Subject: Bench rack for magnetic bead clean-up

Hello,

We supply consumables to small DNA labs. Our customers want a magnetic separation rack for twelve 1.5 ml snap-cap tubes, used on an open bench. We expect to sell 200 a year. We would pay about €120 each, without a large sum up front.

The tubes are 10.8 mm in diameter and 39 to 40.6 mm long, with a rim 13 mm across and 1.2 mm thick. The last 18 mm taper to a rounded tip about 4 mm across. The cap's hinge strap is 4 to 6 mm wide.

A tube should drop in by its own weight and find its place, and gloved fingers must not disturb its neighbours. The beads must gather on the side away from the user in every tube, and the tube must not turn while someone is pipetting. The pellet should start 3 to 5 mm above the tip, and the liquid should clear within 3 minutes. The user must see the lower part of all twelve tubes from the front.

Please stay within 300 x 60 x 60 mm with closed tubes in place, and under 300 g empty, since people carry the rack in one hand. Caps are pressed shut in the rack with up to 40 N, and a thumb sometimes slips. The rack must neither crack nor tip. Steel tweezers and scissors will stick to it and be pulled off; nothing may come loose.

It works between 4 and 40 °C, in the cold room or on the bench. It is wiped with water, dilute bleach or 70% ethanol, but never soaked or autoclaved.

I understand that your workshop machines and fabricates metals and plastics and prints in several materials, and that you have outside suppliers for moulding, casting, sheet work, coating and stock components.

Kind regards,
Marta Lind

The designer's answer:

**What the tube dictates**

The taper narrows from 5.4 mm radius to about 2 mm over 18 mm, so its half angle is atan(3.4/18) = 10.7°. The field weakens quickly with distance, so the magnets have to follow that slope.

Tube length varies by 1.6 mm. Either the tip or the rim can be the fixed point, but not both.

The load cases are:
- 50 N down on a cap, which is the 40 N of the brief with a margin.
- The same 50 N on the rack itself, when the thumb slips.
- A steel tool pulled off a magnet.

**Where the tubes and magnets stand**

| Choice | Options | Outcome |
|---|---|---|
| Tube layout | One row of 12; two rows of 6 | One row. In two rows the front tubes hide the rear ones. |
| Magnets | One behind each tube; one between each pair | One behind each. Shared magnets put pellets on left and right sides in turn, not at the back. |
| Tube's fixed point | Tip on the base; rim on a shelf | Tip. Hung by the rim, tips would vary 1.6 mm in height, and so would the pellets. Every cap would also be closed against an overhanging shelf. |
| Magnet face | Upright; leaning | Leaning. Against an upright 10 mm face the gap would grow by 10 x tan 10.7° = 1.9 mm. |

The pitch is 21 mm, which leaves 21 - 13 = 8 mm between rims for gloved fingers. At 14 mm the rack would be much shorter, but only 1 mm would remain between rims. Twelve places at 21 mm make a rack 260 mm long, inside the 300 mm limit.

The rack is therefore a base, a wall behind the tubes and a shelf that steadies their tops. There are no posts in front. Between base and shelf is an open window 34.5 - 7.5 = 27 mm high, which shows the whole taper above the base.

**Getting a loose tube to find its seat**

The shelf hole is 11.1 mm, with a 1 mm radius at its mouth. A 10.8 mm tube has 0.3 mm of play over 5.5 mm of straight hole. Leaning sideways, its tip strays about 0.3/5.5 x 30 = 1.6 mm at the base. An 11.6 mm hole would let it stray over 4 mm.

A cup in the base catches the tip. It is 6 mm across at the top, so a tip 1.6 mm off centre still lands inside its 3 mm radius. Its flank stands 35° from upright. At a friction of 0.5, a flank steeper than atan 0.5 = 27° from upright could grip the tip like a wedge; 35° does not.

The cup has a round floor 5.2 mm above the bench, and the tube stands on it. A thumb on the cap pushes through the tip and 5.2 mm of solid base into the bench.

**Keeping the pellet at the back**

The wall continues above the shelf as a comb. Behind each tube is a notch 7 mm wide for the cap's strap, and the teeth beside it limit how far the tube can turn. A 6 mm strap has 0.5 mm free on each side. A 4 mm strap has 1.5 mm, so its tube can turn about atan(1.5/8.5) = 10° each way. In a 10 mm notch it would have 3 mm and turn about 19°.

The notch must not carry the tube by its hinge. With a 39 mm tube, the underside of the rim is at 5.2 + 39 - 1.2 = 43.0 mm. The notch's floor is at 42.5 mm, so 0.5 mm stays free. A 40.6 mm tube has 2.1 mm.

**Setting the magnets**

Each magnet is a stock 10 x 10 x 6 mm neodymium block, grade N52, nickel plated and magnetised through its thickness. Its face leans back 10°, close to the tube's 10.7°. The gap to a centred tube is about 0.5 mm at the lower edge and 0.4 mm at the upper. A 1 mm plastic skin over the face would about triple that gap, so the face stays bare and stands 1.5 mm out of the wall.

The lower edge of the face is 3.5 mm above the tube's tip, where the pellet should start.

The block pulls about 56 N on flat steel. I design the bond for 1.5 times that, about 85 N. The pocket is 4.5 mm deep and has 0.25 mm for epoxy on each side. The flat glued sides give 4 x 8.8 x 3.9 = 137 mm², so the shear is 85/137 = 0.6 MPa. The pocket's floor is a ledge that sets how far the magnet stands out. Within it lies a 7 x 7 x 0.2 mm bed of epoxy. At least 3 mm of wall remains behind.

**When the thumb slips**

The shelf is 6.5 mm thick and stands 18.5 mm out from the wall. The worst section is the 5.5 mm wall just below it. With 50 N at the shelf's front edge, the lever to the middle of the wall is 21.3 mm. If one 21 mm pitch carries it all, bending is 50 x 21.3 / (21 x 5.5²/6) = 10.1 MPa, or about 10.5 MPa with the direct push. Sintered PA12 breaks at around 45 MPa.

The flat of the base reaches 24 mm in front of the tube axes. The shelf ends 10 mm in front of them, so a push straight down cannot tip the rack. But that edge is 41 mm up, so a push slanting more than about atan(14/41) = 19° toward the user does. The comb's back edge is 50 mm up and 15 mm inside the flat of the base, so there a push slanting more than atan(15/50) = 17° away from the user does too. With a base 9 mm shorter in front and 4 mm shorter behind, atan(5/41) = 7° and atan(11/50) = 12° would be enough. The base is 59 mm deep, which leaves 1 mm for the print's tolerance and the coat.

Each shelf hole is also relieved from below toward the wall, 8 mm wide, with two fine ribs on each cheek.

**One frame, 200 times a year**

| Process for the frame | Result |
|---|---|
| Injection moulding | Needs side cores, draft and thinner, even walls. Each €10,000 of tooling adds €50 a rack over the first year. |
| Milled aluminium | About 196 cm³ x 2.7 = 530 g before magnets; the limit is 300 g. |
| Milled plastic | Over 70% of a 260 x 59 x 50 mm block becomes chips, with tilted pockets and undercuts to reach. |
| Resin printing | The printer for white resin is shorter than the frame, and supports under the shelf would leave marks to sand. |
| Sintered nylon powder | Chosen: no tool, no supports, and undercuts cost nothing extra. |

The price aim and the refusal of a large sum up front settle this for nylon powder. The frame is sintered on end to keep the long base from curling. Its layers then stack along the length, and bending of the shelf does not pull them apart. Every recess is open, so loose powder can be blown out.

| Piece | Count | Material | Process |
|---|---|---|---|
| Frame | 1 | PA12, white | Sintered, tube holes reamed, polished, sealed with white two-part polyurethane |
| Magnet | 12 | NdFeB N52, nickel plated | Bought as a stock block |
| Bond | 12 | Two-part epoxy | Dosed through a needle |

The coat closes the nylon's pores against wiping fluids. The pockets are masked so that the epoxy grips bare nylon. The 11.1 mm hole leaves room for a coat of about 0.04 mm.

**Building it without the magnets jumping**

1. Try a tube in the end and middle places.
2. Mark the same pole on all twelve magnets and degrease them.
3. Lay the frame on its back in a fixture without iron and dose the epoxy.
4. Push each magnet in from the front, square to the sloping wall, down to its ledge. Air and spare epoxy leave at the corners.
5. Hold the row with a plastic bar until the epoxy sets.
6. Check the poles, the bonds and the fit of a tube at every place.

**Check against the brief**

| Target | Verdict |
|---|---|
| Twelve tubes, neighbours undisturbed | Twelve places: met. Neighbours: missed, as the 8 mm between rims is narrower than most gloved fingertips. Even 14 mm would make the rack 260 + 11 x 6 = 326 mm long, so its instructions have each tube pushed up through the window before it is pinched. A 20 mm finger there stays 21 - 5.4 - 10 = 5.6 mm from the next tube; to be tested with gloves, and if that fails, the pitch must grow, by up to about 3 mm inside the 300 mm, and by more only if Ms Lind allows a longer rack |
| Drops in and finds its place | To be tested with several makes of tube |
| Pellet at the back, tube does not turn | Turning: limited, but missed with a 4 mm strap, whose tube can still turn about 10° each way, as the notch must also take a 6 mm strap. Before release the comb needs inserts for narrow straps, or Ms Lind must name a single strap width. Pellet: to be tested with this play, and with open caps, which must not rest on the teeth and lift the tube |
| Pellet starts 3 to 5 mm above the tip | To be tested; the magnet starts at 3.5 mm |
| Clear within 3 minutes | To be tested |
| Lower part of tubes seen from the front | Met: 27 mm window, no posts; only the last 2.3 mm sits in the cup |
| 300 x 60 x 60 mm | Met: 260 x 59 x 50 mm; closed tubes stay below the comb's top |
| Under 300 g | Met: 250 g, of which the magnets are 12 x 4.5 = 54 g |
| 40 N on a cap, or a slipped thumb | Strength: met, about 10.5 MPa with 50 N on the shelf's front edge. Tipping: met for a push straight down, or slanting up to 19° toward the user or 17° away; missed for one that slants more, and at the shelf's ends for one slanting endways by more than about atan(2.5 x 127 / (50 x 41)) = 9°, or about 6° at the comb's ends, which are higher and reach 1 mm further out. The base can still grow in length, but going deeper than 60 mm has to be asked of Ms Lind. Slips are to be tested |
| Steel tools pulled off | To be tested: 85 N on each bond. The rack weighs only 2.5 N, so the other hand must hold it while a tool is pulled off |
| 4 to 40 °C | Magnets: met, good to at least 60 °C. Bonds: to be tested at both ends of the range |
| Wiping with water, bleach and ethanol | To be tested on the coat, its edges at the pockets and the magnets' bare nickel faces |
| About €120, little up front | Not costed; quotes for sintering, finishing and magnets, and the assembly time, are still to be added up. Served by the toolless frame and stock magnets |

Two weak spots stay open until the customers' way of working is known. A seated tube's top stands only 3.2 to 4.8 mm above the shelf, which is little to pinch with gloves; a finger can push the tube up through the window instead. And only its weight holds a tube down, so opening a cap takes a second hand on the tube below the shelf. If the first is refused, the shelf must sit lower; if the second is, a catch must hold the tubes down.

design.py (build123d, millimetres) builds the pieces and their assembly, and ends with product, the parts list, where each made piece names the folder of its shop programs. Its other words: joins: how the copies of a body hold; order: each copy with the way it comes from, and how far; carries: the load of its use; yearly: how many are made in a year; spec: the ratings, loads, sizes and flows of such a product.

FILE: design.py
"""Magnetic separation rack for twelve 1.5 ml tubes. The tubes' axes stand in the plane y = 0."""
from math import cos, radians, sin, tan

from build123d import *


LENGTH = 260
PLACES, PITCH = 12, 21

# Base and shelf: slabs with round corners and rounded rims, blended into the wall
BASE_FRONT, BASE_BACK, BASE_T = -27, 32, 7.5
SHELF_FRONT, SHELF_TOP, SHELF_T = -10, 41, 6.5
CORNER_R, RIM_R, BLEND_R, TOP_BLEND_R = 7, 3, 0.8, 0.4

# Wall: upright at the back; the front of its foot leans like the tube's cone
WALL_FOOT, WALL_FRONT, WALL_BACK, HEIGHT = 4.5, 8.5, 14, 50
LEAN = 10
WALL_END_R, WALL_TOP_R = 2.5, 2

# Comb: a notch behind each tube takes the cap's hinge, so that the pellet can't be turned away from the magnet
NOTCH_W, COMB_R = 7, 1  # a hinge is 4 to 6 wide
NOTCH_FLOOR = 42.5

# Tube 1.5 hole: takes a tube of 10.8 under a rim of 13 x 1.2, 39 to 40.6 long
TUBE_L, TUBE_RIM_T = 39, 1.2  # the shortest tube; its hinge leaves the rim
TUBE_HOLE, TUBE_MOUTH_R = 11.1, 1  # reamed so close that a leaning tube's tip still lands in its cup
HINGE_GAP = 0.5  # between that hinge and the notch's floor while the tip is seated

# Relief behind each hole, with two fine ribs on each cheek
RELIEF_W, RELIEF_ROOF = 8, 2.5
RELIEF_R = 0.6  # it runs back as far as the wall, with round corners
RIBS, RIB_PITCH, RIB_R, RIB_H = 2, 1.3, 0.8, 0.2

# Cup: a funnel with a round floor, steep enough to centre a tube's tip and too open to wedge it
CUP_D, CUP_MOUTH_R = 6, 0.5
CUP_ANGLE = 35  # of its flank from upright

# Magnets: stock blocks with rounded edges
MAGNET_W, MAGNET_R = 10, 0.6
MAGNET_UP, MAGNET_PROUD = 6, 1.5  # the middle of the face: up the slope, and out of it
MAGNET_T = 6  # magnetised through this thickness, all with the same pole outward
GLUE_GAP = 0.25  # epoxy round the magnet in its pocket
WELL_W, WELL_DEPTH = 7, 0.2  # a bed of epoxy behind it, inside the ledge that it stands on

KNEE = BASE_T + (WALL_FRONT - WALL_FOOT) / tan(radians(LEAN))
SHELF_UNDER = SHELF_TOP - SHELF_T
CUP_FLOOR = NOTCH_FLOOR + HINGE_GAP + TUBE_RIM_T - TUBE_L
PLACE_X = [(i - (PLACES - 1) / 2) * PITCH for i in range(PLACES)]
SLOPE = Location((0, WALL_FOOT, BASE_T), (90 - LEAN, 0, 0))  # y runs up the wall's foot, z out of it
SEATS = [Pos(X=x) * SLOPE * Pos(0, MAGNET_UP, MAGNET_PROUD - MAGNET_T) for x in PLACE_X]
FROM_FLOOR = (Align.CENTER, Align.CENTER, Align.MIN)
FROM_TOP = (Align.CENTER, Align.CENTER, Align.MAX)
FROM_EDGE = (Align.CENTER, Align.MIN)


def wall():
    """The wall with its comb, from the middle of the base upward."""
    root = BASE_T / 2
    toe = WALL_FOOT - root * tan(radians(LEAN))
    with BuildPart() as part:
        with BuildSketch(Plane.YZ):
            Polygon((toe, root), (WALL_BACK, root), (WALL_BACK, HEIGHT), (WALL_FRONT, HEIGHT), (WALL_FRONT, KNEE), align=None)
        extrude(amount=LENGTH / 2, both=True)
        fillet(part.edges().filter_by(Plane.YZ).filter_by(Axis.Y, reverse=True), WALL_END_R)

        with BuildSketch(Plane.XZ):
            with Locations(*[(x, NOTCH_FLOOR) for x in PLACE_X]):
                RectangleRounded(NOTCH_W, HEIGHT, COMB_R, align=FROM_EDGE)
        extrude(amount=-WALL_BACK, mode=Mode.SUBTRACT)

        # The two end teeth are rounder on top than the wide ones
        fillet(part.edges().filter_by(GeomType.CIRCLE).group_by(Axis.Z)[-1], WALL_TOP_R)
        cheeks = part.faces().filter_by(Axis.X).filter_by_position(Axis.Z, NOTCH_FLOOR, HEIGHT)
        tops = part.faces().filter_by(Axis.Z).group_by(Axis.Z)[-1].sort_by(Axis.X)[1:-1]
        sharp = cheeks.edges().filter_by_position(Axis.Z, NOTCH_FLOOR + 2 * COMB_R, HEIGHT) + tops.edges().filter_by(Axis.X)
        fillet(sharp, COMB_R)
    return part.part


def shelf():
    """The shelf, from its front edge into the wall."""
    with BuildPart() as part:
        with BuildSketch(Plane.XY.offset(SHELF_TOP)) as plan:
            with Locations((0, SHELF_FRONT)):
                Rectangle(LENGTH, WALL_BACK - WALL_END_R - SHELF_FRONT, align=FROM_EDGE)
            fillet(plan.vertices().group_by(Axis.Y)[0], CORNER_R)
        extrude(amount=-SHELF_T)
        fillet(part.edges().filter_by(Plane.XY).filter_by_position(Axis.Y, SHELF_FRONT, WALL_FRONT), RIM_R)
    return part.part


def relief():
    """The room that is cut from the shelf's underside, from a tube's axis back to the wall."""
    roof = SHELF_TOP - RELIEF_ROOF
    with BuildPart() as part:
        with Locations((0, WALL_FRONT / 2, roof)):
            Box(RELIEF_W, WALL_FRONT, SHELF_T, align=FROM_TOP)
        fillet(part.edges(), RELIEF_R)
        with BuildSketch(Plane.XZ):
            with Locations((0, roof - RIB_PITCH * (RIBS + 1) / 2)), GridLocations(RELIEF_W + 2 * (RIB_R - RIB_H), RIB_PITCH, 2, RIBS):
                Circle(RIB_R)
        extrude(amount=-WALL_FRONT, mode=Mode.SUBTRACT)
    return part.part


def cup():
    """The room for a tube's tip, from the base's top down to the cup's floor."""
    point = BASE_T - CUP_D / 2 / tan(radians(CUP_ANGLE))
    floor_r = (CUP_FLOOR - point) / (1 / sin(radians(CUP_ANGLE)) - 1)
    with BuildPart() as part:
        with BuildSketch(Plane.XZ) as section:
            Polygon((0, point), (CUP_D / 2, BASE_T), (-CUP_D / 2, BASE_T), align=None)
            fillet(section.vertices().sort_by(Axis.Y)[0], floor_r)
            split(bisect_by=Plane.YZ)
        revolve(axis=Axis.Z)
    return part.part


def make_frame():
    with BuildPart() as frame:
        with BuildSketch():
            with Locations((0, BASE_FRONT)):
                RectangleRounded(LENGTH, BASE_BACK - BASE_FRONT, CORNER_R, align=FROM_EDGE)
        extrude(amount=BASE_T)
        fillet(frame.edges().filter_by(Plane.XY), RIM_R)
        add([wall(), shelf()])
        creases = [(WALL_FOOT, BASE_T), (WALL_BACK, BASE_T), (WALL_FRONT, SHELF_UNDER)]
        fillet([frame.edges().sort_by_distance((0, y, z))[0] for y, z in creases], BLEND_R)
        fillet(frame.edges().sort_by_distance((0, WALL_FRONT, SHELF_TOP))[0], TOP_BLEND_R)

        # Tube holes, each relieved toward the wall from below
        with Locations(*[(x, 0, SHELF_TOP) for x in PLACE_X]):
            Hole(TUBE_HOLE / 2, SHELF_T)
        fillet(frame.edges(Select.LAST).filter_by(GeomType.CIRCLE).group_by(Axis.Z)[-1], TUBE_MOUTH_R)
        with GridLocations(PITCH, 0, PLACES, 1):
            add(relief(), mode=Mode.SUBTRACT)

        # Cups: a tube stands on its tip, which takes the push that closes the cap; rim and hinge stay free
        with GridLocations(PITCH, 0, PLACES, 1):
            add(cup(), mode=Mode.SUBTRACT)
        fillet(frame.edges(Select.LAST).filter_by(GeomType.CIRCLE).group_by(Axis.Z)[-1], CUP_MOUTH_R)

        # Pockets, whose floors set how far the magnets stand out; air and spare epoxy leave by the corners
        with Locations(*SEATS):
            Box(MAGNET_W + 2 * GLUE_GAP, MAGNET_W + 2 * GLUE_GAP, MAGNET_T, align=FROM_FLOOR, mode=Mode.SUBTRACT)
            Box(WELL_W, WELL_W, WELL_DEPTH, align=FROM_TOP, mode=Mode.SUBTRACT)
    return frame.part


def make_magnet():
    with BuildPart() as magnet:
        Box(MAGNET_W, MAGNET_W, MAGNET_T, align=FROM_FLOOR)
        fillet(magnet.edges(), MAGNET_R)
    return magnet.part


if __name__ == "__main__":
    magnet = make_magnet()
    assembly = Compound(children=[
        make_frame(),  # Frame-1
        *[seat * magnet for seat in SEATS],  # Magnet
    ])

MAGNETS = [f"Magnet-{i + 1}" for i in range(PLACES)]
OUT_OF_POCKET = [0, -cos(radians(LEAN)), sin(radians(LEAN))]
TUBE_TRAVEL = SHELF_TOP - CUP_FLOOR
TUBE_N, RACK_GRAMS = 0.025, 250  # the weight of a full tube, and the empty rack's mass
THUMB_N = 50  # on a cap that is closed in the rack, or slipping off it onto the shelf
CUP = [PLACE_X[0], 0, CUP_FLOOR]
MOUTH = [PLACE_X[0], 0, SHELF_TOP]
SHELF_EDGE = [PLACE_X[0], -TUBE_HOLE / 2 - TUBE_MOUTH_R, SHELF_TOP]
CAP_T, CAP_LIP = 1, 8  # the cap of a seated tube: its thickness, and how far its lip reaches from the axis
CAP = [PLACE_X[0], 0, CUP_FLOOR + TUBE_L + CAP_T]
LIP = [PLACE_X[0], -CAP_LIP, CUP_FLOOR + TUBE_L]
RACK_N = round(RACK_GRAMS * 0.00981, 1)

product = {
    "name": "Magnetic separation rack for twelve 1.5 ml tubes",
    "yearly": 200,
    "pieces": {
        "Frame": {"folder": "frame", "material": "PA12", "finish": "white paint"},
        "Magnet": {"bought": f"block magnet {MAGNET_W} x {MAGNET_W} x {MAGNET_T}, NdFeB N52, nickel plated, pull about 56 N",
                   "material": "magnet NdFeB", "finish": "nickel", "grams": 4.5},
    },
    "joins": [[name, "Frame-1", "glue"] for name in MAGNETS],
    # The magnets are pushed in one after another, and a plastic bar holds the row until the epoxy has set
    "order": [{"put": ["Frame-1"]}, {"put": MAGNETS, "from": OUT_OF_POCKET, "travel": 30}],
    "carries": [{"on": ["Frame-1"], "newtons": THUMB_N}],
    "spec": {
        "size": [LENGTH, BASE_BACK - BASE_FRONT, HEIGHT],
        "grams": RACK_GRAMS,
        "mates": [["Frame-1", "tube 1.5 hole"]],
        "wetted": [],  # the sample stays in its tube
        "meets": ["water", "ethanol", "bleach"],  # wiped, never soaked or autoclaved
        "range_c": [4, 40],
        "loads": [
            {"on": "Frame-1", "newtons": THUMB_N, "way": [0, 0, -1], "at": CUP},
            {"on": "Frame-1", "newtons": THUMB_N, "way": [0, 0, -1], "at": SHELF_EDGE},
            {"on": "Magnet-1", "newtons": 85, "way": OUT_OF_POCKET},  # 1.5 times its pull on steel
        ],
        "acts": [
            {"act": "lift", "mate": "bench", "from": 0, "to": 50, "grip": "Frame-1", "at": [0, WALL_BACK, (NOTCH_FLOOR + HEIGHT) / 2],
             "by": ["weight"], "curve": [[0, RACK_N], [50, RACK_N]], "source": "worked"},
            {"act": "tube into hole", "mate": "tube 1.5", "from": TUBE_TRAVEL, "to": 0, "hold": "Frame-1", "at": MOUTH,
             "by": ["weight"], "curve": [[TUBE_TRAVEL, -TUBE_N], [0, -TUBE_N]], "source": "worked"},
            # The cap and its bead are the tube's, and aren't drawn. To open it, the other hand holds the tube under the shelf.
            {"act": "snap cap open", "mate": "cap of a tube 1.5", "from": 0, "to": 4, "at": LIP,
             "by": ["the cap's bead in the tube's mouth"], "curve": [[0, 0], [1, 20], [3, 1], [4, 0.5]], "source": "usual values"},
            {"act": "snap cap close", "mate": "cap of a tube 1.5", "from": 4, "to": 0, "hold": "Frame-1", "at": CAP,
             "by": ["the cap's bead in the tube's mouth"], "curve": [[4, 0.5], [3, 1], [1, 30], [0.3, 8], [0, 30]], "source": "usual values"},
            {"act": "tube from hole", "mate": "tube 1.5", "from": 0, "to": TUBE_TRAVEL, "hold": "Frame-1", "at": MOUTH,
             "by": ["weight"], "curve": [[0, TUBE_N], [TUBE_TRAVEL, TUBE_N]], "source": "worked"},
        ],
    },
}
